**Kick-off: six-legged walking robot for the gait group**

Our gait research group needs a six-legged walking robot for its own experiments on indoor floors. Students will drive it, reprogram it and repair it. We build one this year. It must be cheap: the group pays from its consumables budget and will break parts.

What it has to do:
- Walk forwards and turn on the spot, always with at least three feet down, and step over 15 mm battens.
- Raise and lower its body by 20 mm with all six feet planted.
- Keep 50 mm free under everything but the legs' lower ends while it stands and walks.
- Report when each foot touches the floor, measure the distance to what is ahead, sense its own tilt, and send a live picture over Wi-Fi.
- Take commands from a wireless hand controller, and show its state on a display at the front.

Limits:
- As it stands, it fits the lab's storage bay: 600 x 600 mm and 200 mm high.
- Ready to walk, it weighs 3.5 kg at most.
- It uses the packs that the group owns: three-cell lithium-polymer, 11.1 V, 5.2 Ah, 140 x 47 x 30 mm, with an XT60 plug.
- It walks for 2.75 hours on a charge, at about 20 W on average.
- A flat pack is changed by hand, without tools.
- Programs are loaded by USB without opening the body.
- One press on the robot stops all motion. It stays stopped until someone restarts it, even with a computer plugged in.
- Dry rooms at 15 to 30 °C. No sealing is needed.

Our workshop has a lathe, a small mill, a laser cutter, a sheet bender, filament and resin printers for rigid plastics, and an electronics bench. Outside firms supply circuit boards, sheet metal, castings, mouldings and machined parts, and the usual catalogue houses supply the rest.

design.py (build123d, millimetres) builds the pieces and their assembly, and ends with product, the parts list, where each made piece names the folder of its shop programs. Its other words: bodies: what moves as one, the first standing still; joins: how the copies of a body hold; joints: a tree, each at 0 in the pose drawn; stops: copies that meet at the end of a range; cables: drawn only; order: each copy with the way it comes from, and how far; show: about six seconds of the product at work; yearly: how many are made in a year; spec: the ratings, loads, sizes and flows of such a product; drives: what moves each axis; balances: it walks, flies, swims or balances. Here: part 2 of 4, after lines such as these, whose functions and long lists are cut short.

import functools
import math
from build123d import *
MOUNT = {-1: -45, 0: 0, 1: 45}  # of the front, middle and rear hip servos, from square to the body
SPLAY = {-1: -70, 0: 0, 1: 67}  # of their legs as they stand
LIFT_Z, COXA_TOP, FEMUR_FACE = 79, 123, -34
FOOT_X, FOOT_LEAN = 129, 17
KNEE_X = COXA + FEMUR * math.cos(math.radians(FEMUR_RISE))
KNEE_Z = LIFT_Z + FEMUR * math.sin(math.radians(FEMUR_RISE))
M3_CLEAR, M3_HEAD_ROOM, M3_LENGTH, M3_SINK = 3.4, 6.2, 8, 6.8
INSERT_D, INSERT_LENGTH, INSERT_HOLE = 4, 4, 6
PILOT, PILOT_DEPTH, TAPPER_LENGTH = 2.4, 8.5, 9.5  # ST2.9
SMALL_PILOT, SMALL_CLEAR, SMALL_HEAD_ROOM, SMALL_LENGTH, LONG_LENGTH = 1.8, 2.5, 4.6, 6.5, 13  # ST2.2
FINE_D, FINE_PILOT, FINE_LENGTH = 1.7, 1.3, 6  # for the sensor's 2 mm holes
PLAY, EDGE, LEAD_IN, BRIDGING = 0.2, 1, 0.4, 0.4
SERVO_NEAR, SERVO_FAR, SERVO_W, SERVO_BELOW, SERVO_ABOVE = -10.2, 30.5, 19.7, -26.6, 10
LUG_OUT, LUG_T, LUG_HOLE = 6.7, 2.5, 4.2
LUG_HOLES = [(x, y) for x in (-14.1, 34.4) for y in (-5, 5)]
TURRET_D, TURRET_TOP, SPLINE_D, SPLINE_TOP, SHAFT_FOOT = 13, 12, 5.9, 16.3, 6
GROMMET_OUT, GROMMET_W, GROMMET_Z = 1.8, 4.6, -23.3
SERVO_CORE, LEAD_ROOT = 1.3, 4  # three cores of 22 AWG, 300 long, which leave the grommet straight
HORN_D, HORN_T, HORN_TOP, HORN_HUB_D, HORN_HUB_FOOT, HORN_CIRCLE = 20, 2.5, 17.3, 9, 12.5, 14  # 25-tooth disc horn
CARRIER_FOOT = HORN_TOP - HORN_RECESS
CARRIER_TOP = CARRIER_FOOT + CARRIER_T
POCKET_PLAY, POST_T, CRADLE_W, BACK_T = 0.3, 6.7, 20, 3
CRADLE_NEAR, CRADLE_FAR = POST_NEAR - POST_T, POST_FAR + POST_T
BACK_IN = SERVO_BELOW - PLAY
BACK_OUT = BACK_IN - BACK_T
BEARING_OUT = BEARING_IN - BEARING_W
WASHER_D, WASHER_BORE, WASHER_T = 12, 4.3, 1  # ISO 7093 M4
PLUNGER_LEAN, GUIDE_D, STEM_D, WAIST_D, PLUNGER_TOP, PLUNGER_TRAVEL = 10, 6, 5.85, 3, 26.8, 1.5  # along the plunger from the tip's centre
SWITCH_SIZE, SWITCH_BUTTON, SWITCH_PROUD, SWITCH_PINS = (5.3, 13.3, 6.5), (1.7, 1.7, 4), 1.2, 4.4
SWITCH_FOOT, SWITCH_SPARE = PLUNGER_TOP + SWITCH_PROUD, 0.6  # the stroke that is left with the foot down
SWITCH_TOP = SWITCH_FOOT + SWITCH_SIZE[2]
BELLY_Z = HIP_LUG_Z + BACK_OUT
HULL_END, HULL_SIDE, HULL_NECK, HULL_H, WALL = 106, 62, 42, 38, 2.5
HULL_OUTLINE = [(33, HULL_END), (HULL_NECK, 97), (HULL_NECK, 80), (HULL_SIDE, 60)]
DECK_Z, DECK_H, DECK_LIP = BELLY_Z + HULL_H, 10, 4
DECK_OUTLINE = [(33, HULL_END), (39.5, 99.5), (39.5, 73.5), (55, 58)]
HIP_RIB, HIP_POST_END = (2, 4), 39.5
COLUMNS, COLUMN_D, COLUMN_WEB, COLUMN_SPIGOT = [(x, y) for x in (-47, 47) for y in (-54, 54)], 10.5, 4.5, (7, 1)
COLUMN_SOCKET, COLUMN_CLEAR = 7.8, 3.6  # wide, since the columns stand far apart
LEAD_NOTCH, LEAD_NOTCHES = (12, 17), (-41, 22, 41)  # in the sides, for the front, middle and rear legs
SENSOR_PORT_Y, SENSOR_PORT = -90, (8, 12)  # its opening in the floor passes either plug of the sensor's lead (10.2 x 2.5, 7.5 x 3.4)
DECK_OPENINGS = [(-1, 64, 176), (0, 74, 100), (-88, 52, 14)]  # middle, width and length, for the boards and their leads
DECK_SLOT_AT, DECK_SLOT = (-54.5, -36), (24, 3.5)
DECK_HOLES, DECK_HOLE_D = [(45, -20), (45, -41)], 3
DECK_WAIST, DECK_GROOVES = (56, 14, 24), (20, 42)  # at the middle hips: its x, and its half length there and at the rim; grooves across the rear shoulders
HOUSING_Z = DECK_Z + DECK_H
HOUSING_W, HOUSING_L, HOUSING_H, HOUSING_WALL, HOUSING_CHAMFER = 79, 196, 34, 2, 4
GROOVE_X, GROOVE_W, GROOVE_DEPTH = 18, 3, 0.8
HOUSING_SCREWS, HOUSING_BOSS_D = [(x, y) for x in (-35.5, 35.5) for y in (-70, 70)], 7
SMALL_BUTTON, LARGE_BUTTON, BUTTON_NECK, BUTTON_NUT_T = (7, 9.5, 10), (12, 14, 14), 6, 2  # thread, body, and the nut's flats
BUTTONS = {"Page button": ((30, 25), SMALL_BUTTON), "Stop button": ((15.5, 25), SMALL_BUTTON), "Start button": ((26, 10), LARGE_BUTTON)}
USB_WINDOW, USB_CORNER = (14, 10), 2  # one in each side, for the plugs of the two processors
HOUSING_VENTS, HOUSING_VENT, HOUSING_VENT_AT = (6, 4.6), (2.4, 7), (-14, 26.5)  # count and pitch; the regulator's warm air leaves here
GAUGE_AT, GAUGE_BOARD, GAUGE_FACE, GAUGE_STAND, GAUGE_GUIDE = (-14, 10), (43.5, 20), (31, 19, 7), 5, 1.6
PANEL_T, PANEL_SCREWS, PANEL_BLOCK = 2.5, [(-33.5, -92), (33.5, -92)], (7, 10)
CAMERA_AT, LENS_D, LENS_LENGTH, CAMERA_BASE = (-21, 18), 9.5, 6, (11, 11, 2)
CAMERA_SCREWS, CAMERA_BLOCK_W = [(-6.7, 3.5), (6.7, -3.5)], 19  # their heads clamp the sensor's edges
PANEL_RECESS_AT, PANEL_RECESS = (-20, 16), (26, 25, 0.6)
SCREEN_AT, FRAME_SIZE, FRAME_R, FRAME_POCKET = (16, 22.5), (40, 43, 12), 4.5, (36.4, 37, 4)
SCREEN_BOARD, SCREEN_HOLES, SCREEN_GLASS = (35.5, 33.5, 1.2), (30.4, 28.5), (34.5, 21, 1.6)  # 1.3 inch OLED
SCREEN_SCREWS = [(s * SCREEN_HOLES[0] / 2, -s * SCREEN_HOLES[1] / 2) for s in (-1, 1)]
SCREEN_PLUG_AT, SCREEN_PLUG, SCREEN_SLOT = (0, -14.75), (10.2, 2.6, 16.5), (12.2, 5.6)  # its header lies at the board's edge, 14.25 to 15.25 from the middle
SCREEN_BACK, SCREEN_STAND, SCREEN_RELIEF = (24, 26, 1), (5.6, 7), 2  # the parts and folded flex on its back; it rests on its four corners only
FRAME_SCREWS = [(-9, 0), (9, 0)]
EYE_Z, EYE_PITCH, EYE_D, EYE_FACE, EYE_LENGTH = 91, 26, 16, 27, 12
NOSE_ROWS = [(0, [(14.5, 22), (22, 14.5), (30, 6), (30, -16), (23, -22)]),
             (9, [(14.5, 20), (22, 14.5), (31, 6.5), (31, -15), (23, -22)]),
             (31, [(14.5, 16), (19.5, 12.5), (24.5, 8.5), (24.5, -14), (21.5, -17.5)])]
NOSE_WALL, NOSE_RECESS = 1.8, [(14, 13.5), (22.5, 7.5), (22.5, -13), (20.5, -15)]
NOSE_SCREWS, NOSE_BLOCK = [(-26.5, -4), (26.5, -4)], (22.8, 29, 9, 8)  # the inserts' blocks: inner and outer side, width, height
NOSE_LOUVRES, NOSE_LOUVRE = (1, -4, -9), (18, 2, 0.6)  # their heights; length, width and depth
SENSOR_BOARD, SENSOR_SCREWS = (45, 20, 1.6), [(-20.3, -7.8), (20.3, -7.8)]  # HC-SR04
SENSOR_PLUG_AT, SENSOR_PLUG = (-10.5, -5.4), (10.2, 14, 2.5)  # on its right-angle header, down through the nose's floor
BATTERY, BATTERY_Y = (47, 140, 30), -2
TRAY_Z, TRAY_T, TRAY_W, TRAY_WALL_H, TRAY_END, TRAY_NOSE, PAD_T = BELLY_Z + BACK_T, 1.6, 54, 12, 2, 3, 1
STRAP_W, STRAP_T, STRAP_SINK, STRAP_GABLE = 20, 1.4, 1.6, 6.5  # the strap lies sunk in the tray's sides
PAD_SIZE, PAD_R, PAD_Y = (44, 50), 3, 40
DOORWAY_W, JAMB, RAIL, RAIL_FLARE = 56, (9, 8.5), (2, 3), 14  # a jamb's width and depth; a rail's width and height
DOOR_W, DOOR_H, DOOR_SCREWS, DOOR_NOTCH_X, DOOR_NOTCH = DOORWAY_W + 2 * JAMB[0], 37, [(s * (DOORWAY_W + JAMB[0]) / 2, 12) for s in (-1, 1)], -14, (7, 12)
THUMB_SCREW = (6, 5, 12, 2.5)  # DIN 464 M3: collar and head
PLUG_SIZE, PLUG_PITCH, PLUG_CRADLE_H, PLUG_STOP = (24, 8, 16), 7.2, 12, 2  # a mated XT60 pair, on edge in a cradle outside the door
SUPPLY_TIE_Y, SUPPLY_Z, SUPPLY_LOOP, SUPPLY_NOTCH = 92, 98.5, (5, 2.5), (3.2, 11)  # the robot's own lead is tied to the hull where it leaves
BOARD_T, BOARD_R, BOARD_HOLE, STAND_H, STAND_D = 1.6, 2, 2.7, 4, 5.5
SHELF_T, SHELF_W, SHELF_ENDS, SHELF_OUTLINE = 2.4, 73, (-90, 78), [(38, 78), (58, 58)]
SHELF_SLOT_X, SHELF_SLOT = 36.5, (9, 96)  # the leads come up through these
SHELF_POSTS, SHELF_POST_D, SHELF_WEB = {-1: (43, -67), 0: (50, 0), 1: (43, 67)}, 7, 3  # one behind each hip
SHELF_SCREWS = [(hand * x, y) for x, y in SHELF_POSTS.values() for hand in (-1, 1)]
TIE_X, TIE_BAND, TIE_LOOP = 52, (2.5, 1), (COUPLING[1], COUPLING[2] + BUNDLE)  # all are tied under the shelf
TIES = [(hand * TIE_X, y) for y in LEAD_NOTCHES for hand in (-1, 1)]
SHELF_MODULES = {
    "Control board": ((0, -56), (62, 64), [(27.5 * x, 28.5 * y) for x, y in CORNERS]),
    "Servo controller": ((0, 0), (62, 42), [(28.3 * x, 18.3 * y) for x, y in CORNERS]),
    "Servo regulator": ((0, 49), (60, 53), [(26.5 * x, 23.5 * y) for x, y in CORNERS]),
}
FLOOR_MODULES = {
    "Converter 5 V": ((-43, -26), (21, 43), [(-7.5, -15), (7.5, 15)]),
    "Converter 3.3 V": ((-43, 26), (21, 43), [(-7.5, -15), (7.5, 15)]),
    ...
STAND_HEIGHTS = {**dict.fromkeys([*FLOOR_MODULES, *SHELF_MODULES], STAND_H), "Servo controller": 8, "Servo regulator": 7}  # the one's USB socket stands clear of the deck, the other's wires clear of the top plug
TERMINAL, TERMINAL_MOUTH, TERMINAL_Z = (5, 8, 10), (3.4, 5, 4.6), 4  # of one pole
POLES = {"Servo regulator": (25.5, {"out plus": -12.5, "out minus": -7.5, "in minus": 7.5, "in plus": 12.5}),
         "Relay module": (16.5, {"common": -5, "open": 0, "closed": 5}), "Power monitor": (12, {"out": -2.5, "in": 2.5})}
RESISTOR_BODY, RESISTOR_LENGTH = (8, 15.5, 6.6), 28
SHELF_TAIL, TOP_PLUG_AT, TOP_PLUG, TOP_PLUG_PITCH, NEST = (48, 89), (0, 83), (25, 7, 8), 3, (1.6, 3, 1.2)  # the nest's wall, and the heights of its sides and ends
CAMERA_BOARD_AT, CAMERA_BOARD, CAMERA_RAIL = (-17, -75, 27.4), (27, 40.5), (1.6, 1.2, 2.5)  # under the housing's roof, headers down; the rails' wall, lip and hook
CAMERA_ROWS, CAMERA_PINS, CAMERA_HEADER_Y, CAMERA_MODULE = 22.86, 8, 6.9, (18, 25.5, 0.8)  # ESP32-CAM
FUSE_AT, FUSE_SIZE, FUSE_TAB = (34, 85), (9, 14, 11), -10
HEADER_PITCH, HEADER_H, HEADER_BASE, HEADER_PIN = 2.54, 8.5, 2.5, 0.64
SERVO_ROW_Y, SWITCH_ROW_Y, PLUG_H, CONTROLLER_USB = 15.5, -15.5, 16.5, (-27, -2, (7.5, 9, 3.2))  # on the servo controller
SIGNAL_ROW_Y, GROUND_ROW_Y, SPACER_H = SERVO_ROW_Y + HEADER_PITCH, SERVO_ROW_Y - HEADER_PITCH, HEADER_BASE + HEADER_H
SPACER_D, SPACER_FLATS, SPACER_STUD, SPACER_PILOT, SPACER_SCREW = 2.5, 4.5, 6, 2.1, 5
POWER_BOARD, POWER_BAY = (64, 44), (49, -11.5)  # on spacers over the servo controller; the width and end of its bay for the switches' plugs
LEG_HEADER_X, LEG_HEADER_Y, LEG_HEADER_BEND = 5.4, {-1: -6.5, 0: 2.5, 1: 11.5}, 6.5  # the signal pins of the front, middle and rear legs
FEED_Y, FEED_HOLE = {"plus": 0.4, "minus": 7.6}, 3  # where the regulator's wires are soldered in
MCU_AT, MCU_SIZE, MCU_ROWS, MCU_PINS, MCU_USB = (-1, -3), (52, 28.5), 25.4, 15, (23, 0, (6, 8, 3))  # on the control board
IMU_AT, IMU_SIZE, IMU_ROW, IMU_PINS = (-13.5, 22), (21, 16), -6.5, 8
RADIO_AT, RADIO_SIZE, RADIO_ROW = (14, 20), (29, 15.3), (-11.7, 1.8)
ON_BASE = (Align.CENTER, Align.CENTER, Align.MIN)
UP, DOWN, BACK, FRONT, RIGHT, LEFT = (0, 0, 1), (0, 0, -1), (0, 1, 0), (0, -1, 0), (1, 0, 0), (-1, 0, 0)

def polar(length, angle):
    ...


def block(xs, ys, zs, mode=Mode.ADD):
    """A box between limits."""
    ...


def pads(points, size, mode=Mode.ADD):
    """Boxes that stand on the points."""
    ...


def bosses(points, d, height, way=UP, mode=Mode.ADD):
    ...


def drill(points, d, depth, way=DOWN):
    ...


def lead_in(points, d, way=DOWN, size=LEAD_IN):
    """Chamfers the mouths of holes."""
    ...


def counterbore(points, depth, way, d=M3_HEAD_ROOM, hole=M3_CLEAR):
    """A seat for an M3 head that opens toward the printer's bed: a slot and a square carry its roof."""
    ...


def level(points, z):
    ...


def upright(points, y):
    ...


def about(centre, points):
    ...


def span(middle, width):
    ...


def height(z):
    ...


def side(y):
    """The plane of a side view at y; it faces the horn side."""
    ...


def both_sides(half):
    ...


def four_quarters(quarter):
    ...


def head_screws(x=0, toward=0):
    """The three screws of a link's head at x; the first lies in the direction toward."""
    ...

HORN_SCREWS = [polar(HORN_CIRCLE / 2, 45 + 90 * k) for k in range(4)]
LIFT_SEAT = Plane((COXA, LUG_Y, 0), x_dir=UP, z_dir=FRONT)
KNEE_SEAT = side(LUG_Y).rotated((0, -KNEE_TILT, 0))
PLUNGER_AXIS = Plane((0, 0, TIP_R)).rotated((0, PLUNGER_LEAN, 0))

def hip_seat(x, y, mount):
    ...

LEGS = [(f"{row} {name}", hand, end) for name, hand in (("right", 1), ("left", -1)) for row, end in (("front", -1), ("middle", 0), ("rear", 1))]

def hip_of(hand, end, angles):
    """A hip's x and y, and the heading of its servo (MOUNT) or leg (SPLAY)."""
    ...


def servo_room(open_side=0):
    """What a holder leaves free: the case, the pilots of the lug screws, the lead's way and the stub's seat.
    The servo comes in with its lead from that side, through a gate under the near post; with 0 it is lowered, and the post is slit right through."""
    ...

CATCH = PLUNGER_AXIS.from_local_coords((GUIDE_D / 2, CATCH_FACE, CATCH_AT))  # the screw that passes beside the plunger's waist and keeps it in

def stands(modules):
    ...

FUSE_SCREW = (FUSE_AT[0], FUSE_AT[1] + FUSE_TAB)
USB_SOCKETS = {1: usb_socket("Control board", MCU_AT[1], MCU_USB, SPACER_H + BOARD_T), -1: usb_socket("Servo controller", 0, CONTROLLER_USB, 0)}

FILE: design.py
def make_chassis():
    """The tub with the six hip cradles."""
    seats = [Location((0, 0, -BELLY_Z)) * hip_seat(*hip_of(hand, end, MOUNT)).location for _, hand, end in LEGS]
    with BuildPart() as cradle:
        block((CRADLE_NEAR, HIP_POST_END), span(0, CRADLE_W), (BACK_OUT, 0))
        block((CRADLE_NEAR, HIP_POST_END), span(0, CRADLE_W + 2 * PLAY + 2 * HIP_RIB[0]), (BACK_OUT, BACK_IN + HIP_RIB[1]))
        add(servo_room(), mode=Mode.SUBTRACT)
    with BuildPart() as hull:
        with BuildSketch() as plan:
            Polygon(*four_quarters(HULL_OUTLINE), align=None)
        extrude(amount=HULL_H)
        with BuildSketch(Plane.XY.offset(BACK_T)):
            offset(plan.sketch, -WALL, kind=Kind.INTERSECTION)
        extrude(amount=HULL_H, mode=Mode.SUBTRACT)
        with Locations(seats):
            add(cradle.part)
        pads([(hand * HULL_SIDE, y, HULL_H - LEAD_NOTCH[1]) for y in LEAD_NOTCHES for hand in (-1, 1)], (2 * WALL + 1, *LEAD_NOTCH), Mode.SUBTRACT)
        with BuildSketch(Plane.YZ.offset(-HULL_NECK)):  # the sensor's port takes in the floor's edge and a gable of the wall
            with Locations((SENSOR_PORT_Y, 0)):
                half = SENSOR_PORT[1] / 2
                Polygon((half, 0), (half, BACK_T + EDGE), (0, BACK_T + EDGE + half), (-half, BACK_T + EDGE), (-half, 0), align=None)
        extrude(amount=WALL + SENSOR_PORT[0], mode=Mode.SUBTRACT)
        # columns for the deck, and the posts by which the electronics carrier braces the hips
        bosses(level(COLUMNS, 0), COLUMN_D, HULL_H)
        counterbore(level(COLUMNS, 0), HULL_H - COLUMN_WEB, UP, M3_HEAD_ROOM + 2 * PLAY, COLUMN_CLEAR)
        drill(level(COLUMNS, 0), COLUMN_CLEAR, HULL_H, UP)
        drill(level(COLUMNS, HULL_H), COLUMN_SOCKET, COLUMN_SPIGOT[1] + PLAY)
        bosses(level(SHELF_SCREWS, 0), SHELF_POST_D, HULL_H)
        with BuildSketch():
            for _, hand, end in LEGS:
                with Locations(Location((hand * SHELF_POSTS[end][0], SHELF_POSTS[end][1]), hip_of(hand, end, MOUNT)[2])):
                    Rectangle(HULL_SIDE, SHELF_WEB, align=(Align.MIN, Align.CENTER))
            add(plan.sketch, mode=Mode.INTERSECT)
        extrude(amount=HULL_H)
        drill(level(SHELF_SCREWS, HULL_H), PILOT, PILOT_DEPTH)
        # the battery tray's doorway between chamfered jambs, and its rails, which flare to the doorway's width
        jamb, rail, inner = DOORWAY_W / 2, TRAY_W / 2 + POCKET_PLAY, HULL_END - JAMB[1]
        block(span(0, DOOR_W), (inner, HULL_END), (0, HULL_H))
        with BuildSketch(Plane.XY.offset(BACK_T)):
            Polygon(*both_sides([(jamb + EDGE, HULL_END), (jamb, HULL_END - EDGE), (jamb, inner + EDGE), (jamb + EDGE, inner)]), align=None)
        extrude(amount=HULL_H, mode=Mode.SUBTRACT)
        with BuildSketch(Plane.XY.offset(BACK_T)):
            front, mouth = BATTERY_Y - BATTERY[1] / 2, HULL_END - 2 * EDGE
            Polygon((rail, front), (rail + RAIL[0], front), (rail + RAIL[0], mouth), (jamb, mouth), (rail, mouth - RAIL_FLARE), align=None)
            mirror(about=Plane.YZ)
        extrude(amount=RAIL[1])
        drill([(x, HULL_END, z + BACK_T) for x, z in DOOR_SCREWS], INSERT_D, INSERT_HOLE + 1, FRONT)
        # the notch beside the door where the supply lead leaves, and the slots for its tie
        block((DOOR_W / 2, DOOR_W / 2 + SUPPLY_NOTCH[0]), (inner - WALL, HULL_END), (HULL_H - SUPPLY_NOTCH[1], HULL_H), Mode.SUBTRACT)
        block((DOOR_W / 2, HULL_NECK), (HULL_OUTLINE[1][1], HULL_END), (HULL_H - SUPPLY_NOTCH[1], HULL_H), Mode.SUBTRACT)
        with BuildSketch(Plane.YZ.offset(HULL_NECK)):
            with Locations((SUPPLY_TIE_Y, SUPPLY_Z - BELLY_Z)), GridLocations(0, SUPPLY_LOOP[0] + TIE_BAND[1], 1, 2):
                Rectangle(*[v + 3 * PLAY for v in TIE_BAND])
        extrude(amount=-WALL, mode=Mode.SUBTRACT)
        # stands for the power modules
        small = [*stands(FLOOR_MODULES), FUSE_SCREW]
        bosses(level(small, BACK_T), STAND_D, STAND_H)
        drill(level(small, BACK_T + STAND_H), SMALL_PILOT, SMALL_LENGTH - 0.5)
        pads([(*FUSE_AT, BACK_T)], (FUSE_SIZE[0], FUSE_SIZE[1] / 2, STAND_H))
        drill([(x, -HULL_END, z + EYE_Z - BELLY_Z) for x, z in NOSE_SCREWS], M3_CLEAR, WALL, BACK)
    return hull.part


@functools.cache
def deck_waist(inset):
    x, inner, outer = DECK_WAIST
    with BuildSketch() as waist:
        Polygon((x, inner), (x, -inner), (HULL_SIDE, -outer), (HULL_SIDE + EDGE, -outer), (HULL_SIDE + EDGE, outer), (HULL_SIDE, outer), align=None)
        if inset:
            offset(amount=inset, kind=Kind.INTERSECTION)
        mirror(about=Plane.YZ)
    return waist.sketch


def make_deck():
    """The upper plate with its sloping shoulders."""
    with BuildPart() as deck:
        for mode, inset, lip, top in ((Mode.ADD, 0, DECK_LIP, DECK_H), (Mode.PRIVATE, WALL, DECK_LIP - WALL / 2, DECK_H - WALL)):
            for z, quarter in ((0, HULL_OUTLINE), (lip, HULL_OUTLINE), (top, DECK_OUTLINE)):
                with BuildSketch(Plane.XY.offset(z)):
                    Polygon(*four_quarters(quarter), align=None)
                    if inset:
                        offset(amount=-inset, kind=Kind.INTERSECTION)
            room = loft(ruled=True, mode=mode)
        foot = SHELF_T + 2 * PLAY + EDGE / 2  # the waist's walls end just over the electronics carrier, and the rim ends square under them
        with BuildPart(mode=Mode.SUBTRACT):
            add(room)
            extrude(height(foot) * deck_waist(WALL - EDGE / 2), DECK_H, mode=Mode.SUBTRACT)
        extrude(deck_waist(0), DECK_H, mode=Mode.SUBTRACT)
        pads([(0, 0, 0)], (2 * HULL_SIDE, 2 * (DECK_WAIST[2] - EDGE), foot), Mode.SUBTRACT)
        pads([(s * HULL_SIDE, y, DECK_H - GROOVE_DEPTH) for s in (-1, 1) for y in DECK_GROOVES], (2 * HULL_SIDE - HOUSING_W, GROOVE_W, GROOVE_DEPTH), Mode.SUBTRACT)
        bosses(level(COLUMNS, 0), COLUMN_D, DECK_H - EDGE)
        bosses(level(COLUMNS, 0), *COLUMN_SPIGOT, DOWN)
        drill(level(COLUMNS, -COLUMN_SPIGOT[1]), INSERT_D, INSERT_HOLE, UP)
        with BuildSketch(Plane.XY.offset(DECK_H)):
            for y, width, length in DECK_OPENINGS:
                with Locations((0, y)):
                    RectangleRounded(width, length, 2)
            with Locations(DECK_SLOT_AT):
                SlotOverall(*DECK_SLOT, rotation=90)
        extrude(amount=-DECK_H, mode=Mode.SUBTRACT)
        drill(level(DECK_HOLES, DECK_H), DECK_HOLE_D, WALL)
        drill(level([*HOUSING_SCREWS, *PANEL_SCREWS], DECK_H), M3_CLEAR, WALL)
    return deck.part


def housing_section(inset):
    half, top, corner = HOUSING_W / 2 - inset, HOUSING_H - inset, HOUSING_CHAMFER - inset / 2
    with BuildSketch() as section:
        Polygon(*both_sides([(half - corner, top), (half, top - corner), (half, 0)]), align=None)
    return section.sketch


def make_dorsal_housing():
    rear = HOUSING_L / 2
    with BuildPart() as housing:
        extrude(side(rear) * housing_section(0), HOUSING_L)
        extrude(side(rear - HOUSING_WALL) * housing_section(HOUSING_WALL), HOUSING_L, mode=Mode.SUBTRACT)
        pads([(s * GROOVE_X, 0, HOUSING_H - GROOVE_DEPTH) for s in (-1, 1)], (GROOVE_W, HOUSING_L, GROOVE_DEPTH), Mode.SUBTRACT)
        bosses(level(HOUSING_SCREWS, 0), HOUSING_BOSS_D, HOUSING_H - HOUSING_CHAMFER + EDGE / 2)
        pads([(math.copysign(abs(x) - EDGE, x), y, HOUSING_H - HOUSING_CHAMFER) for x, y in HOUSING_SCREWS], (HOUSING_BOSS_D - 2 * EDGE, HOUSING_BOSS_D, HOUSING_WALL + PLAY))
        drill(level(HOUSING_SCREWS, 0), PILOT, PILOT_DEPTH, UP)
        # rails that take the camera board from the front; its headers pass between them, and hooks carry its rear corners
        (x, y, z), (wall, lip, hook), half = CAMERA_BOARD_AT, CAMERA_RAIL, CAMERA_BOARD[0] / 2 + PLAY
        ends, under, roof = span(y, CAMERA_BOARD[1] + 2 * PLAY), z - lip - PLAY, HOUSING_H - HOUSING_WALL
        block(span(x, 2 * (half + wall)), (ends[0] + PLAY, ends[1] + wall), (under, roof + PLAY))
        with BuildSketch(side(ends[1])):
            with Locations((x, 0)):
                top = z + BOARD_T + PLAY
                Polygon(*both_sides([(half - lip, roof), (half - lip, top), (half, top), (half, z + PLAY), (half - lip, z + PLAY - lip), (half - lip, under)]), align=None)
        extrude(amount=ends[1] - ends[0], mode=Mode.SUBTRACT)
        block(span(x, 2 * half), (ends[0], ends[1] - hook), (under, top), Mode.SUBTRACT)
        block(span(x, CAMERA_MODULE[0]), (ends[1], ends[1] + wall), (under, roof), Mode.SUBTRACT)  # the ribbon's way
        for flank, (y, z) in USB_SOCKETS.items():
            with BuildSketch(Plane.YZ.offset(flank * HOUSING_W / 2)) as window:
                with Locations((y, z - HOUSING_Z)):
                    Rectangle(*USB_WINDOW)
                chamfer([v for v in window.vertices() if v.Y > 0], USB_CORNER)
            extrude(amount=-flank * HOUSING_WALL, mode=Mode.SUBTRACT)
        with BuildSketch(side(rear)):
            with Locations(HOUSING_VENT_AT), GridLocations(HOUSING_VENTS[1], 0, HOUSING_VENTS[0], 1):
                SlotOverall(*HOUSING_VENT[::-1], rotation=90)
        extrude(amount=HOUSING_WALL, mode=Mode.SUBTRACT)
        # buttons in the back, and guides that take the battery indicator from below
        for place, (thread, _, _) in BUTTONS.values():
            drill(upright([place], rear), thread + 2 * PLAY, HOUSING_WALL, FRONT)
        seat, top = rear - HOUSING_WALL - GAUGE_STAND, GAUGE_BOARD[1] + PLAY
        with BuildSketch(side(rear - EDGE)):
            with Locations([(x, 0) for x in span(GAUGE_AT[0], GAUGE_BOARD[0] - GAUGE_GUIDE)]):
                Rectangle(2 * (GAUGE_GUIDE + EDGE), 2 * HOUSING_H)
            add(housing_section(EDGE), mode=Mode.INTERSECT)
        extrude(amount=rear - EDGE - seat + BOARD_T + PLAY + GAUGE_GUIDE)
        block(span(GAUGE_AT[0], GAUGE_BOARD[0] + 2 * PLAY), (seat - BOARD_T - PLAY, seat + PLAY), (0, top), Mode.SUBTRACT)
        block(span(GAUGE_AT[0], GAUGE_FACE[0] + 2 * PLAY), (rear - HOUSING_WALL, rear), (0, GAUGE_AT[1] + GAUGE_FACE[1] / 2 + PLAY), Mode.SUBTRACT)
    return housing.part


def make_front_panel():
    front = -HOUSING_L / 2
    with BuildPart() as panel:
        extrude(side(front) * housing_section(HOUSING_WALL + PLAY), -PANEL_T)
        pads(level(PANEL_SCREWS, 0), (PANEL_BLOCK[0], PANEL_BLOCK[0] + EDGE, PANEL_BLOCK[1]))
        drill(level(PANEL_SCREWS, 0), PILOT, PILOT_DEPTH, UP)
        with BuildSketch(side(front)):
            with Locations(PANEL_RECESS_AT):
                RectangleRounded(*PANEL_RECESS[:2], 2)
        extrude(amount=-PANEL_RECESS[2], taper=45, mode=Mode.SUBTRACT)
        # the camera's block; its top carries the front edge of the camera board
        block(span(CAMERA_AT[0], CAMERA_BLOCK_W), (front + PANEL_T, front + PANEL_RECESS[2] + LENS_LENGTH), (0, CAMERA_BOARD_AT[2] - CAMERA_MODULE[2] - PLAY))
        chamfer(panel.edges().filter_by(Axis.X).sort_by_distance((CAMERA_AT[0], front + LENS_LENGTH, CAMERA_BOARD_AT[2]))[0], EDGE)
        drill(upright([CAMERA_AT], front), LENS_D + PLAY, 2 * LENS_LENGTH, BACK)
        drill(upright(about(CAMERA_AT, CAMERA_SCREWS), front + PANEL_RECESS[2] + LENS_LENGTH), SMALL_PILOT, SMALL_LENGTH - CAMERA_BASE[2] + EDGE / 2, FRONT)
        drill(upright(about(SCREEN_AT, FRAME_SCREWS), front), M3_CLEAR, PANEL_T, BACK)
        (x, z), = about(SCREEN_AT, [SCREEN_PLUG_AT])
        block(span(x, SCREEN_SLOT[0]), (front, front + PANEL_T), span(z, SCREEN_SLOT[1]), Mode.SUBTRACT)
    return panel.part


SCREEN_SEAT = FRAME_SIZE[2] - FRAME_POCKET[2]


def make_screen_frame():
    """Origin in the middle of its back; z points forward."""
    with BuildPart() as frame:
        with BuildSketch():
            RectangleRounded(*FRAME_SIZE[:2], FRAME_R)
        extrude(amount=FRAME_SIZE[2])
        with BuildSketch(Plane.XY.offset(SCREEN_SEAT)):
            RectangleRounded(*FRAME_POCKET[:2], FRAME_R - 2)
        extrude(amount=FRAME_POCKET[2], mode=Mode.SUBTRACT)
        with BuildSketch(Plane.XY.offset(SCREEN_SEAT)):
            Rectangle(*FRAME_POCKET[:2])
            with GridLocations(*[pocket - stand for pocket, stand in zip(FRAME_POCKET, SCREEN_STAND)], 2, 2):
                Rectangle(*SCREEN_STAND, mode=Mode.SUBTRACT)
        extrude(amount=-SCREEN_RELIEF, mode=Mode.SUBTRACT)
        drill(level(SCREEN_SCREWS, SCREEN_SEAT), SMALL_PILOT, SMALL_LENGTH)
        drill(level(FRAME_SCREWS, 0), INSERT_D, SCREEN_SEAT, UP)
        pads([(*SCREEN_PLUG_AT, 0)], (*SCREEN_SLOT, SCREEN_SEAT), Mode.SUBTRACT)
    return frame.part


SENSOR_SEAT = EYE_FACE - EYE_LENGTH


def make_nose():
    """The faceted head round the ultrasonic sensor; z points forward, y up."""
    with BuildPart() as nose:
        for mode, inset in ((Mode.ADD, 0), (Mode.PRIVATE, NOSE_WALL)):
            for z, half in NOSE_ROWS:
                with BuildSketch(Plane.XY.offset(z)):
                    Polygon(*both_sides(half), align=None)
                    if inset:
                        offset(amount=-inset, kind=Kind.INTERSECTION)
            room = loft(ruled=True, mode=mode)
        add(split(room, Plane.XY.offset(EYE_FACE - NOSE_WALL), Keep.BOTTOM, mode=Mode.PRIVATE), mode=Mode.SUBTRACT)
        with BuildSketch(Plane.XY.offset(EYE_FACE)):
            Polygon(*both_sides(NOSE_RECESS), align=None)
        extrude(amount=EYE_LENGTH, mode=Mode.SUBTRACT)
        bosses(level(SENSOR_SCREWS, SENSOR_SEAT), STAND_D - EDGE / 2, EYE_LENGTH - EDGE)
        drill(level(SENSOR_SCREWS, SENSOR_SEAT), FINE_PILOT, FINE_LENGTH, UP)
        eyes = [(s * EYE_PITCH / 2, 0, EYE_FACE) for s in (-1, 1)]
        drill(eyes, EYE_D + 2 * PLAY, EYE_LENGTH)
        lead_in(eyes, EYE_D + 2 * PLAY, size=0.6)
        inner, outer, width, high = NOSE_BLOCK
        with BuildSketch(side(NOSE_SCREWS[0][1])):  # the blocks grow out of the walls at 45 degrees, for the printer
            Polygon((inner, 0), (outer, 0), (outer, high + outer - inner), (inner, high), align=None)
            mirror(about=Plane.YZ)
        extrude(amount=width / 2, both=True)
        drill(level(NOSE_SCREWS, 0), INSERT_D, INSERT_HOLE + 1, UP)
        (z0, rear), (z1, front) = NOSE_ROWS[1:]
        cheek = Vector(front[2][0] - rear[2][0], 0, z1 - z0)
        for s in (-1, 1):
            face = Plane((s * (rear[2][0] + front[2][0]) / 2, 0, (z0 + z1) / 2), x_dir=(s * cheek.X, 0, cheek.Z), z_dir=(s * cheek.Z, 0, -cheek.X))
            with BuildSketch(*[Plane(face.origin + Vector(0, y, 0), face.x_dir, face.z_dir) for y in NOSE_LOUVRES]):
                SlotOverall(*NOSE_LOUVRE[:2])
            extrude(amount=NOSE_LOUVRE[2], both=True, mode=Mode.SUBTRACT)
        y, z = SENSOR_PLUG_AT  # the floor is slotted from the back, so that the sensor goes in with its plug on
        block(span(0, SENSOR_PLUG[0] + 2 * EDGE), (y - SENSOR_PLUG[1], y), (0, SENSOR_SEAT + z + SENSOR_PLUG[2]), Mode.SUBTRACT)
    return nose.part


def make_battery_tray():
    """A drawer whose back wall closes the hull. The pack's lead comes out through it to a cradle, which is also the drawer's pull."""
    bay = [v + 2 * POCKET_PLAY for v in BATTERY[:2]]
    front, door, bed = -bay[1] / 2 - TRAY_END, HULL_END - BATTERY_Y, TRAY_T + PAD_T - STRAP_T
    cradle = [v + 2 * POCKET_PLAY for v in PLUG_SIZE[:2]]
    with BuildPart() as tray:
        block(span(0, TRAY_W), (front, door), (0, TRAY_WALL_H))
        chamfer(tray.edges().filter_by(Axis.Z).group_by(Axis.Y)[0], TRAY_NOSE)
        chamfer(tray.edges().group_by(Axis.Y)[0].sort_by(Axis.Z)[0], EDGE)
        pads([(0, 0, TRAY_T)], (*bay, TRAY_WALL_H), Mode.SUBTRACT)
        block(span(0, bay[0]), (-front, door), (TRAY_T, TRAY_WALL_H), Mode.SUBTRACT)
        with BuildSketch(Plane.YZ):  # gabled eyes for the strap, and its bed across the floor
            half, eaves = STRAP_W / 2 + EDGE, TRAY_T + PAD_T + EDGE / 2
            Polygon(*both_sides([(half - STRAP_GABLE, eaves + STRAP_GABLE), (half, eaves), (half, bed)]), align=None)
        extrude(amount=TRAY_W, both=True, mode=Mode.SUBTRACT)
        with BuildSketch(Plane.XY.offset(bed)):
            Polygon(*[(TRAY_W / 2 - x, y) for x, y in ((0, -half - STRAP_SINK), (0, half + STRAP_SINK), (STRAP_SINK, half), (STRAP_SINK, -half))], align=None)
            mirror(about=Plane.YZ)
        extrude(amount=TRAY_WALL_H, mode=Mode.SUBTRACT)
        with BuildSketch(side(door)) as back:
            Rectangle(DOOR_W, DOOR_H, align=(Align.CENTER, Align.MIN))
            chamfer(back.vertices().group_by(Axis.Y)[-1], HOUSING_CHAMFER)
            with Locations((DOOR_NOTCH_X, DOOR_H)):
                SlotOverall(2 * DOOR_NOTCH[1], DOOR_NOTCH[0], rotation=90, mode=Mode.SUBTRACT)
        extrude(amount=-WALL)
        drill(upright(DOOR_SCREWS, door), M3_CLEAR, WALL, BACK)
        inside = (door + WALL, door + WALL + cradle[1])
        block(span(0, cradle[0] + 2 * PLUG_STOP), (inside[0], inside[1] + WALL), (0, PLUG_CRADLE_H))
        block(span(0, cradle[0]), inside, (TRAY_T, PLUG_CRADLE_H), Mode.SUBTRACT)
        block(span(0, TRAY_W), inside, (TRAY_T + PLUG_STOP, PLUG_CRADLE_H), Mode.SUBTRACT)
    return tray.part


def make_electronics_carrier():
    """The shelf over the battery. Screwed to a post behind each hip, it keeps the hull's sides from leaning in."""
    with BuildPart() as shelf:
        with BuildSketch():
            with Locations((0, sum(SHELF_ENDS) / 2)):
                RectangleRounded(SHELF_W, SHELF_ENDS[1] - SHELF_ENDS[0], 3)
            Polygon(*four_quarters(SHELF_OUTLINE), align=None)
            RectangleRounded(*SHELF_TAIL, 3, align=(Align.CENTER, Align.MIN))
            with GridLocations(2 * SHELF_SLOT_X, 0, 2, 1):
                SlotOverall(*SHELF_SLOT[::-1], rotation=90, mode=Mode.SUBTRACT)
            with Locations(COLUMNS):
                Circle((COLUMN_D + EDGE) / 2, mode=Mode.SUBTRACT)
            with Locations(TIES), GridLocations(0, TIE_LOOP[0] + TIE_BAND[1], 1, 2):
                Rectangle(*[v + 3 * PLAY for v in TIE_BAND], mode=Mode.SUBTRACT)
            for middle, (width, length), _ in SHELF_MODULES.values():
                with Locations(middle):
                    RectangleRounded(width - 22, length - 16, 5, mode=Mode.SUBTRACT)
        extrude(amount=SHELF_T)
        for name, (middle, _, holes) in SHELF_MODULES.items():
            bosses(level(about(middle, holes), SHELF_T), STAND_D, STAND_HEIGHTS[name])
            drill(level(about(middle, holes), 0), SPACER_PILOT if name == "Servo controller" else SMALL_PILOT, SHELF_T + STAND_HEIGHTS[name], UP)
        # the nest of the plug that parts the top's battery leads
        (length, width), (wall, sides, ends) = [v + 2 * POCKET_PLAY for v in TOP_PLUG[:2]], NEST
        pads([(*TOP_PLUG_AT, SHELF_T)], (length + 2 * wall, width + 2 * wall, sides))
        pads([(*TOP_PLUG_AT, SHELF_T)], (length, width, sides), Mode.SUBTRACT)
        pads([(*TOP_PLUG_AT, SHELF_T + ends)], (length + 2 * wall, width, sides), Mode.SUBTRACT)
        drill(level(SHELF_SCREWS, SHELF_T), M3_CLEAR, SHELF_T)
    return shelf.part


def bare_board(name):
    _, size, holes = {**SHELF_MODULES, **FLOOR_MODULES}[name]
    with BuildSketch() as board:
        RectangleRounded(*size, BOARD_R)
        with Locations(holes):
            Circle(BOARD_HOLE / 2, mode=Mode.SUBTRACT)
    return board.sketch


def make_control_board():
    """Carries the microcontroller, the radio and the tilt sensor."""
    with BuildPart() as board:
        extrude(bare_board("Control board"), BOARD_T)
    return board.part

def make_servo_power_board():
    """Takes the servos' current past the controller, whose terminal bears only 10 A, and gives each leg a fuse."""
    with BuildPart() as board:
        with BuildSketch():
            RectangleRounded(*POWER_BOARD, BOARD_R)
            with Locations((0, POWER_BAY[1])):
                RectangleRounded(POWER_BAY[0], POWER_BOARD[1], BOARD_R, align=(Align.CENTER, Align.MAX), mode=Mode.SUBTRACT)
            with Locations(SHELF_MODULES["Servo controller"][2]):
                Circle(BOARD_HOLE / 2, mode=Mode.SUBTRACT)
            with Locations([(0, y) for y in FEED_Y.values()]):
                Circle(FEED_HOLE / 2, mode=Mode.SUBTRACT)
        extrude(amount=BOARD_T)
    return board.part


def make_foam_pad():
    with BuildPart() as pad:
        with BuildSketch():
            RectangleRounded(*PAD_SIZE, PAD_R)
        extrude(amount=PAD_T)
    return pad.part


# ---------------------------------------------------------------- bought parts
def make_servo_case():
    """Holds the motor, four spur stages, the potentiometer and the driver."""
    with BuildPart() as case:
        block((SERVO_NEAR, SERVO_FAR), span(0, SERVO_W), (SERVO_BELOW, SERVO_ABOVE))
        chamfer(case.edges().filter_by(Axis.Z), 0.8)
        chamfer(case.faces().sort_by(Axis.Z)[-1].edges().sort_by(Axis.X)[-1], 0.7)
        with BuildSketch() as lugs:
            with Locations(((SERVO_NEAR + SERVO_FAR) / 2, 0)):
                Rectangle(SERVO_FAR - SERVO_NEAR + 2 * LUG_OUT, SERVO_W - 1)
            chamfer(lugs.vertices(), 1)
        extrude(amount=LUG_T)
        block((SERVO_NEAR - LUG_OUT + 2, SERVO_FAR + LUG_OUT - 2), span(0, 1.2), (LUG_T, LUG_T + 1.5))
        drill(level(LUG_HOLES, LUG_T), LUG_HOLE, LUG_T)
        bosses([(0, 0, SERVO_ABOVE)], SERVO_W - 1, 1)
        block((0, SERVO_FAR / 2), span(0, TURRET_D - 2), (SERVO_ABOVE, SERVO_ABOVE + 1))
        bosses([(0, 0, SERVO_ABOVE)], TURRET_D, TURRET_TOP - SERVO_ABOVE)
        drill([(0, 0, TURRET_TOP)], SPLINE_D + 0.1, TURRET_TOP - SHAFT_FOOT)
        block((SERVO_NEAR - GROMMET_OUT, SERVO_NEAR), span(0, GROMMET_W), span(GROMMET_Z, GROMMET_W))
        block((SERVO_NEAR - GROMMET_OUT - LEAD_ROOT, SERVO_NEAR), span(0, 3 * SERVO_CORE), span(GROMMET_Z, SERVO_CORE))
        pads([((SERVO_NEAR + SERVO_FAR) / 2, s * SERVO_W / 2, z) for s in (-1, 1) for z in (SERVO_BELOW + 5, -3)], (SERVO_FAR - SERVO_NEAR, 0.4, 0.4), Mode.SUBTRACT)
    return case.part


def make_servo_output():
    with BuildPart() as shaft:
        bosses([(0, 0, SHAFT_FOOT)], SPLINE_D, SPLINE_TOP - SHAFT_FOOT)  # 25 teeth
        drill([(0, 0, SPLINE_TOP)], 3, INSERT_HOLE)
    return shaft.part


def make_servo_horn():
    with BuildPart() as horn:
        bosses([(0, 0, HORN_TOP)], HORN_D, HORN_T, DOWN)
        bosses([(0, 0, HORN_HUB_FOOT)], HORN_HUB_D, HORN_TOP - HORN_HUB_FOOT)
        drill([(0, 0, SPLINE_TOP)], SPLINE_D, SPLINE_TOP)
        drill([(0, 0, HORN_TOP)], M3_CLEAR, HORN_T)
        drill(level(HORN_SCREWS, HORN_TOP), 3, HORN_T)
    return horn.part


def make_ring(bore, outside, width):
    with BuildPart() as ring:
        Cylinder(outside / 2, width, align=ON_BASE)
        drill([(0, 0, 0)], bore, width, UP)
    return ring.part


def make_insert():
    with BuildPart() as insert:
        bosses([(0, 0, 0)], INSERT_D, INSERT_LENGTH, DOWN)
        drill([(0, 0, 0)], 3, INSERT_LENGTH)
    return insert.part


def make_screw(profile, key, socket):
    """A screw turned from its half profile, with a hexagon socket (key) or a cross recess."""
    top = profile[-1][1]
    with BuildPart() as screw:
        with BuildSketch(Plane.XZ):
            Polygon((0, profile[0][1]), *profile, (0, top), align=None)
        revolve(axis=Axis.Z)
        with BuildSketch(Plane.XY.offset(top)):
            if key:
                RegularPolygon(key / 2, 6, major_radius=False)
            else:
                with PolarLocations(0, 2, angular_range=180):
                    Rectangle(2 * profile[-1][0] - 0.6, 0.7)
        extrude(amount=-socket, mode=Mode.SUBTRACT)
    return screw.part


def make_button_screw(length):
    return make_screw([(1.5, -length), (1.5, 0), (2.85, 0), (2.85, 0.25), (2.4, 0.9), (1.25, 1.65)], 2, 1)


def make_spacer_screw():
    return make_screw([(SPACER_D / 2, -SPACER_SCREW), (SPACER_D / 2, 0), (2.35, 0), (2.35, 0.2), (2.15, 0.55), (0.95, 1.4)], 1.5, 0.9)


def make_countersunk_screw(length):
    return make_screw([(1.5, -length), (1.5, -1.86), (3.36, 0)], 2, 1.1)


def make_tapping_screw(d, length):
    return make_screw([(0.1 * d, -length), (d / 2, 0.8 * d - length), (d / 2, 0), (0.95 * d, 0), (0.95 * d, 0.48 * d), (0.62 * d, 0.83 * d)], None, 0.5 * d)


def make_foot_switch():
    with BuildPart() as switch:
        pads([(0, 0, SWITCH_FOOT)], SWITCH_SIZE)
        pads([(0, 0, PLUNGER_TOP)], (SWITCH_BUTTON[0] + 0.1, SWITCH_BUTTON[1] + 0.1, SWITCH_BUTTON[2] + SWITCH_SPARE), Mode.SUBTRACT)
        pads([(0, y, SWITCH_TOP) for y in row(3, SWITCH_PINS)], (0.9, 0.5, 3))
    return switch.part


def make_foot_switch_button():
    with BuildPart() as button:
        pads([(0, 0, PLUNGER_TOP)], SWITCH_BUTTON)
    return button.part


def make_module(name, boxes=(), cans=()):
    """A bought board with its screw terminals and tall parts: boxes are (x, y, size), cans (x, y, diameter, height)."""
    with BuildPart() as module:
        extrude(bare_board(name), BOARD_T)
        for x, y, size in boxes:
            pads([(x, y, BOARD_T)], size)
        for x, y, d, high in cans:
            bosses([(x, y, BOARD_T)], d, high)
        if name in POLES:
            face, poles = POLES[name]
            screws = [(x, face - TERMINAL[1] / 2) for x in poles.values()]
            pads(level(screws, BOARD_T), TERMINAL)
            drill(level(screws, BOARD_T + TERMINAL[2]), TERMINAL_MOUTH[0], EDGE)
            pads([(x, face - TERMINAL_MOUTH[1] / 2, BOARD_T + TERMINAL_Z - TERMINAL_MOUTH[2] / 2) for x in poles.values()], TERMINAL_MOUTH, Mode.SUBTRACT)
    return module.part


def row(count, pitch=HEADER_PITCH):
    return [(k - (count - 1) / 2) * pitch for k in range(count)]


SERVO_PLUGS, SWITCH_PLUGS = row(18), row(6, 2 * HEADER_PITCH)


def make_servo_controller():
    """With the switches' plugs, and the socket strips by which the power board takes its 18 signals and their ground."""
    length = len(SERVO_PLUGS) * HEADER_PITCH
    header = [(0, SERVO_ROW_Y, (length, 3 * HEADER_PITCH, HEADER_BASE)), (0, SERVO_ROW_Y, (length - 2, HEADER_PIN, HEADER_H))]
    strips = [(0, SIGNAL_ROW_Y, (length, HEADER_PITCH, SPACER_H)), (0, GROUND_ROW_Y, (2 * HEADER_PITCH, HEADER_PITCH, SPACER_H))]
    plugs = [(x, SWITCH_ROW_Y, (2.3, 7.6, PLUG_H)) for x in SWITCH_PLUGS]
    return make_module("Servo controller", [*header, *strips, *plugs, (0, -1, (7, 7, 1)), (26, 3, (8, 10, 10)), CONTROLLER_USB, (21, SWITCH_ROW_Y, (5, 5, PLUG_H))])


def make_leg_header():
    """A right-angle header with a leg's three plugs, which lie on edge and point along x; the origin is its middle signal pin."""
    with BuildPart() as header:
        for k in range(3):
            x, z = k * HEADER_PITCH, (2.5 - k) * HEADER_PITCH
            for y in row(3):
                pads([(x, y, 0)], (HEADER_PIN, HEADER_PIN, z + HEADER_PIN / 2))
                block((x, LEG_HEADER_BEND), span(y, HEADER_PIN), span(z, HEADER_PIN))
        block((LEG_HEADER_BEND, LEG_HEADER_BEND + HEADER_BASE), span(0, 3 * HEADER_PITCH), (0, 3 * HEADER_PITCH))
        for y in row(3):
            block((LEG_HEADER_BEND, LEG_HEADER_BEND + PLUG_H), span(y, 2.3), (0, 3 * HEADER_PITCH))
    return header.part


def make_board_spacer():
    with BuildPart() as spacer:
        with BuildSketch():
            RegularPolygon(SPACER_FLATS / 2, 6, major_radius=False)
        extrude(amount=SPACER_H)
        bosses([(0, 0, 0)], SPACER_D, SPACER_STUD, DOWN)
        drill([(0, 0, SPACER_H)], SPACER_D, SPACER_STUD)
    return spacer.part


def make_precharge_resistor():
    with BuildPart() as resistor:
        extrude(bare_board("Precharge resistor"), BOARD_T)
        pads([(0, 0, BOARD_T)], RESISTOR_BODY)
        bosses([(0, -RESISTOR_LENGTH / 2, 4)], 1.5, RESISTOR_LENGTH, BACK)
    return resistor.part


def make_coupling(size):
    """A plug in its socket, with the seam between them."""
    with BuildPart() as coupling:
        Box(*size, align=ON_BASE)
        pads([(0, s * size[1] / 2, 0) for s in (-1, 1)], (0.4, 0.6, size[2]), Mode.SUBTRACT)
    return coupling.part


def make_servo_regulator():
    fins = [(s * x, 0, (1.5, 38, 25)) for s in (-1, 1) for x in (20, 24.5, 29)]
    sinks = [(s * 24.5, 0, (10.5, 38, 3)) for s in (-1, 1)]
    return make_module("Servo regulator", [*fins, *sinks], [(0, -12, 24, 14), *[(x, 9, 10, 17) for x in (-11, 0, 11)]])


def make_converter(name):
    return make_module(name, [(3, -3, (12, 12, 7)), (-5, 6, (9, 10, 4.5)), (-7, -6, (4.5, 9.5, 10))], [(1, -16, 8, 11), (-1, 16, 8, 11)])


def make_power_monitor():
    return make_module("Power monitor", [(0, 0, (6.4, 3.2, 1)), (0, -10, (10, 2.5, 9))])


def make_relay_module():
    return make_module("Relay module", [(0, -1.5, (15.5, 19, 15.5)), (0, -14.5, (7.6, 2.5, 9))])


def make_plugged_module(size, headers, parts):
    """A module whose headers' bases rest on socket strips, which stand on z = 0: headers and parts are (x, y, size)."""
    with BuildPart() as module:
        pads([(0, 0, SPACER_H)], (*size, BOARD_T))
        for z, boxes in ((0, headers), (SPACER_H + BOARD_T, parts)):
            for x, y, box in boxes:
                pads([(x, y, z)], box)
    return module.part


def make_microcontroller():
    return make_plugged_module(MCU_SIZE, [(0, y, (MCU_PINS * HEADER_PITCH, HEADER_PITCH, SPACER_H)) for y in row(2, MCU_ROWS)], [(-10, 0, (18, 16, 3.2)), MCU_USB])


def make_tilt_sensor():
    return make_plugged_module(IMU_SIZE, [(0, IMU_ROW, (IMU_PINS * HEADER_PITCH, HEADER_PITCH, SPACER_H))], [(0, 1, (4, 4, 1))])


def make_radio():
    return make_plugged_module(RADIO_SIZE, [(*RADIO_ROW, (2 * HEADER_PITCH, 4 * HEADER_PITCH, SPACER_H))], [(-2, 2, (4, 4, 1)), (-1, -5, (11, 4.5, 3.5))])


CAMERA_PLUG = (-CAMERA_ROWS / 2, CAMERA_HEADER_Y + (CAMERA_PINS / 2 - 1) * HEADER_PITCH, -PLUG_H)  # on the 5 V and ground pins


def make_camera_board():
    """The card slot and the ribbon's socket face the roof; the module, both headers and the supply's plug hang down."""
    width, length, thick = CAMERA_MODULE
    with BuildPart() as board:
        pads([(0, 0, 0)], (*CAMERA_BOARD, BOARD_T))
        pads([(0, 12.5, BOARD_T)], (15, 15, 2))
        pads([(0, -3, BOARD_T)], (17, 6, 2))
        pads([(0, (length - CAMERA_BOARD[1]) / 2, -thick)], CAMERA_MODULE)
        pads([(0, -4.5, -3.1)], (width - 2, 18, 3.1))
        pads([(x, CAMERA_HEADER_Y, -HEADER_BASE) for x in row(2, CAMERA_ROWS)], (HEADER_PITCH, CAMERA_PINS * HEADER_PITCH, HEADER_BASE))
        pads([(x, CAMERA_HEADER_Y + y, -HEADER_H) for x in row(2, CAMERA_ROWS) for y in row(CAMERA_PINS)], (HEADER_PIN, HEADER_PIN, HEADER_H))
        pads([CAMERA_PLUG], (HEADER_PITCH, 2 * HEADER_PITCH, PLUG_H))
    return board.part


def make_camera():
    """The fisheye lens on its sensor; z = 0 is the lens's shoulder."""
    with BuildPart() as camera:
        pads([(0, 0, -CAMERA_BASE[2])], CAMERA_BASE)
        bosses([(0, 0, 0)], LENS_D, LENS_LENGTH)
        lead_in([(0, 0, LENS_LENGTH)], 3, size=1.5)
    return camera.part


def make_screen():
    with BuildPart() as screen:
        with BuildSketch():
            RectangleRounded(*SCREEN_BOARD[:2], 2.5)
            with GridLocations(*SCREEN_HOLES, 2, 2):
                Circle(1.4, mode=Mode.SUBTRACT)
        extrude(amount=SCREEN_BOARD[2])
        pads([(0, 0.5, SCREEN_BOARD[2])], SCREEN_GLASS)
        for y, width in ((-14, 15), (14, 12.5)):
            pads([(0, y, SCREEN_BOARD[2])], (width, 4, 1))
        pads([(0, 2, -SCREEN_BACK[2])], SCREEN_BACK)
        pads([(*SCREEN_PLUG_AT, -SCREEN_PLUG[2])], SCREEN_PLUG)
    return screen.part


def make_ultrasonic_sensor():
    """z = 0 is the face of its board that carries the two cans."""
    eyes = [(s * EYE_PITCH / 2, 0) for s in (-1, 1)]
    with BuildPart() as sensor:
        with BuildSketch() as board:
            Rectangle(*SENSOR_BOARD[:2])
            chamfer(board.vertices().group_by(Axis.Y)[-1], 2)
            with Locations(SENSOR_SCREWS):
                Circle(1, mode=Mode.SUBTRACT)
        extrude(amount=-SENSOR_BOARD[2])
        bosses(level(eyes, 0), EYE_D, EYE_LENGTH)
        drill(level(eyes, EYE_LENGTH), EYE_D - 2.5, 3)
        pads([(0, 6, 0)], (10, 4, 3.5))
        (y, z), (width, length, thick) = SENSOR_PLUG_AT, SENSOR_PLUG
        block(span(0, width), (y + 0.5, y + 0.5 + HEADER_BASE), (-SENSOR_BOARD[2] - HEADER_BASE, -SENSOR_BOARD[2]))
        for x in row(4):
            block(span(x, HEADER_PIN), (y, y + 2), span(z, HEADER_PIN))
            block(span(x, HEADER_PIN), (y + 2 - HEADER_PIN, y + 2), (z, -SENSOR_BOARD[2]))
        block(span(0, width), (y - length, y), span(z, thick))
    return sensor.part


def make_battery():
    with BuildPart() as battery:
        Box(*BATTERY, align=ON_BASE)
        fillet(battery.edges().filter_by(Axis.Y), 2)
    return battery.part


def make_battery_strap():
    """Under the pack, out through the tray's eyes and over the top; z = 0 is the pack's underside. Its ends overlap on the pack's side."""
    wall = TRAY_W / 2 - STRAP_SINK
    with BuildPart() as strap:
        with BuildSketch(Plane.XZ):
            inside = Polygon(*both_sides([(BATTERY[0] / 2, BATTERY[2]), (wall, TRAY_WALL_H - TRAY_T - PAD_T), (wall, 0)]), align=None)
            offset(amount=STRAP_T)
            add(inside, mode=Mode.SUBTRACT)
        extrude(amount=STRAP_W / 2, both=True)
    return strap.part


def make_cable_tie(wall, loop, head=-5):
    """As it is drawn tight round a bar, or through two slots of a wall, which stands on z = 0; the leads lie under it."""
    (width, thick), (across, hang) = TIE_BAND, loop
    with BuildPart() as tie:
        block(span(0, width), span(0, across + 2 * thick), (-hang - thick, wall + thick))
        pads([(0, across / 2 + 1.5, head)], (4.5, 3, 4))
        block(span(0, 2 * width), span(0, across), (-hang, wall), Mode.SUBTRACT)
    return tie.part


def make_thumb_screw():
    collar, rise, head, thick = THUMB_SCREW
    with BuildPart() as screw:
        bosses([(0, 0, 0)], 3, M3_LENGTH, DOWN)
        bosses([(0, 0, 0)], collar, rise)
        bosses([(0, 0, rise)], head, thick)  # knurled
        chamfer(screw.edges().sort_by(Axis.Z)[-1], LEAD_IN)
    return screw.part


def make_fuse_holder():
    with BuildPart() as holder:
        Box(*FUSE_SIZE, align=ON_BASE)
        block(span(0, STAND_D), (FUSE_TAB - STAND_D / 2, 0), (0, BOARD_T))
        drill([(0, FUSE_TAB, 0)], SMALL_CLEAR, BOARD_T, UP)
    return holder.part


def make_battery_indicator():
    with BuildPart() as gauge:
        pads([(0, 0, -BOARD_T)], (*GAUGE_BOARD, BOARD_T))
        pads([(0, 0, 0)], GAUGE_FACE)
    return gauge.part


def make_push_button(size):
    """z = 0 is the shoulder behind the panel; the neck has a thread of 0.75 pitch."""
    thread, body, _ = size
    with BuildPart() as button:
        for d, start, end in ((body, -8, 0), (thread, 0, BUTTON_NECK), (thread - 2, BUTTON_NECK, 10)):
            bosses([(0, 0, start)], d, end - start)
        pads([(x, 0, -11) for x in row(2, 4)], (0.5, 2, 3))
    return button.part


def make_button_nut(size):
    thread, _, flats = size
    with BuildPart() as nut:
        with BuildSketch():
            RegularPolygon(flats / 2, 6, major_radius=False)
            Circle(thread / 2, mode=Mode.SUBTRACT)
        extrude(amount=BUTTON_NUT_T)
    return nut.part


# ---------------------------------------------------------------- where every copy stands, and the order of assembly
PLACES, BODIES, JOINS, JOINTS, DRIVES, STOPS, CABLES = {}, {"body": []}, [], [], [], [], []


def numbers(vector):
    return [round(v, 4) + 0.0 for v in vector]


def put(steps, body, piece, places, way, travel=20):
    """Places copies on a body, notes the way that they come from, and gives their names."""
    have = PLACES.setdefault(piece, [])
    names = [f"{piece}-{len(have) + k + 1}" for k in range(len(places))]
    have += [p.location if isinstance(p, Plane) else p for p in places]
    BODIES.setdefault(body, []).extend(names)
    if way == "too":  # in the same step as the copies before
        steps[-1]["put"] += names
    else:
        steps.append({"put": list(names), **({"from": numbers(way), "travel": travel} if way else {})})
    return names


def put_group(steps, name, group, way=None, travel=30):
    steps += [{"group": name, "steps": group}, {"put": [f"@{name}"], **({"from": numbers(way), "travel": travel} if way else {})}]


def fasten(steps, body, piece, plane, points, way=UP, travel=14):
    """Screws or inserts at points of a plane, with their heads toward way."""
    out = plane.from_local_coords(way) - plane.origin
    return put(steps, body, piece, [Plane(plane.from_local_coords(tuple(p)), z_dir=out) for p in points], out, travel)


def set_inserts(steps, body, host, plane, points, way=UP):
    JOINS.extend([name, host, "press"] for name in fasten(steps, body, "Insert", plane, points, way, 6))  # knurled and melted in


def within(plane, inner):
    return Plane(plane.location * (inner.location if isinstance(inner, Plane) else inner))


def mount_servo(steps, seat, fixed, driven, way):
    """The bearing's stub, and the servo, which comes from way with its lead on. Gives the case and the output."""
    put(steps, fixed, "Bearing stub", [within(seat, Location((0, 0, BACK_IN), (180, 0, 0)))], seat.z_dir, 45)
    case, = put(steps, fixed, "Servo case", [seat], way, 35)
    output, = put(steps, driven, "Servo output", [seat], "too")
    fasten(steps, fixed, "Lug screw", seat, level(LUG_HOLES, LUG_T))
    return case, output


def mount_horn(steps, title, seat, driven, output, toward):
    """toward: the way of the carrier's first screw."""
    head, group = Plane(seat.origin, x_dir=toward, z_dir=seat.z_dir), []
    carrier, = put(group, driven, "Horn carrier", [head.offset(CARRIER_FOOT)], None)
    set_inserts(group, driven, carrier, head, level(head_screws(), CARRIER_TOP))
    horn, = put(group, driven, "Servo horn", [head], -head.z_dir, 6)
    fasten(group, driven, "Horn screw, thread lock", head, level(HORN_SCREWS, CARRIER_TOP))
    put_group(steps, f"{title} horn", group, head.z_dir, 8)
    fasten(steps, driven, "Centre screw, thread lock", head, [(0, 0, HORN_TOP)])
    JOINS.append([horn, output, "press"])  # 25 teeth carry the torque


def press_bearing(steps, seat, fixed, driven, host):
    place = seat.offset(BEARING_OUT)
    outer, = put(steps, driven, "Bearing outer ring", [place], seat.z_dir, 10)
    JOINS.append([outer, host, "press"])
    put(steps, fixed, "Bearing inner ring", [place], "too")


def lay_shim(steps, seat, fixed):
    fasten(steps, fixed, "Bearing shim", seat, [(0, 0, BACK_OUT)], DOWN, 10)


def clamp_bearing(steps, seat, fixed):
    fasten(steps, fixed, "Bearing washer", seat, [(0, 0, BEARING_OUT)], DOWN, 6)
    fasten(steps, fixed, "Tapping screw", seat, [(0, 0, BEARING_OUT - WASHER_T)], DOWN)


def tie_on(steps, body, piece, place, host):
    tie, = put(steps, body, piece, [place], None)
    steps[-1]["in_place"] = "tied"
    JOINS.append([tie, host, "tie"])


def hinge(name, on, moves, seat, axis, limits, case, output):
    JOINTS.append({"name": name, "type": "hinge", "on": on, "moves": moves, "at": numbers(seat.origin), "axis": numbers(axis), "range": list(limits)})
    DRIVES.append({"joint": name, "by": [case, output], "rated": 0.5, "peak": 1.0, "speed": 375, "brake": False})  # rated is taken as half of stall


class Leg:
    """Turns the sizes of a right-handed leg into places on the robot. The rear legs are of the other hand: their horns face the tail."""

    def __init__(self, title, flank, end):
        x, y, heading = hip_of(flank, end, SPLAY)
        self.title, self.flank, self.end, self.hand = title, flank, end, -flank if end > 0 else flank
        self.side = "right" if self.hand > 0 else "left"
        self.frame = Plane((x, y, 0), x_dir=polar(1, heading), z_dir=UP)
        self.coxa, self.femur, self.tibia, self.toe = (f"{title} {link}" for link in ("coxa", "femur", "tibia", "plunger"))
        self.hip = hip_seat(*hip_of(flank, end, MOUNT))
        self.lift = self.plane(LIFT_SEAT, (0, 0, LIFT_Z))
        self.knee = self.plane(KNEE_SEAT, (KNEE_X, 0, KNEE_Z))

    def point(self, x, y, z):
        return self.frame.from_local_coords((x, self.hand * y, z))

    def way(self, x, y, z):
        return self.point(x, y, z) - self.frame.origin

    def plane(self, own, origin):
        return Plane(self.point(*(own.origin + Vector(origin))), x_dir=self.way(*own.x_dir), z_dir=self.way(*own.z_dir))

    def own(self, points, z):
        """Points in a servo's frame, which a left-handed leg has mirrored."""
        return [(x, self.hand * y, z) for x, y in points]


def build_foot(leg):
    steps, floor, axis = [], leg.plane(Plane.XY, (FOOT_X, 0, 0)), leg.plane(PLUNGER_AXIS, (FOOT_X, 0, 0))
    foot, = put(steps, leg.tibia, f"Foot {leg.side}", [floor], None)
    put(steps, leg.tibia, "Foot switch", [axis], axis.z_dir, 35)
    put(steps, leg.toe, "Foot switch button", [axis], "too")  # its own spring keeps it on the plunger and pushes that out
    plunger, = put(steps, leg.toe, "Plunger", [axis], -axis.z_dir, 25)
    catch, = fasten(steps, leg.tibia, "Long screw", floor, [(CATCH.X, leg.hand * CATCH.Y, CATCH.Z)], (0, -leg.hand, 0), 16)
    tip, = put(steps, leg.toe, "Foot tip", [axis], -axis.z_dir, 10)
    JOINS.append([tip, plunger, "press"])
    name = f"{leg.title} foot"
    JOINTS.append({"name": name, "type": "slide", "on": leg.tibia, "moves": leg.toe, "at": numbers(axis.origin), "axis": numbers(-axis.z_dir), "range": [0, PLUNGER_TRAVEL],
                   "after": {f"{leg.title} lift": 20}, "holds_by": "load"})  # the plunger comes out once the foot is off the floor
    STOPS.extend([{"joint": name, "at": 0, "between": [plunger, foot]}, {"joint": name, "at": PLUNGER_TRAVEL, "between": [plunger, catch]}])
    return steps
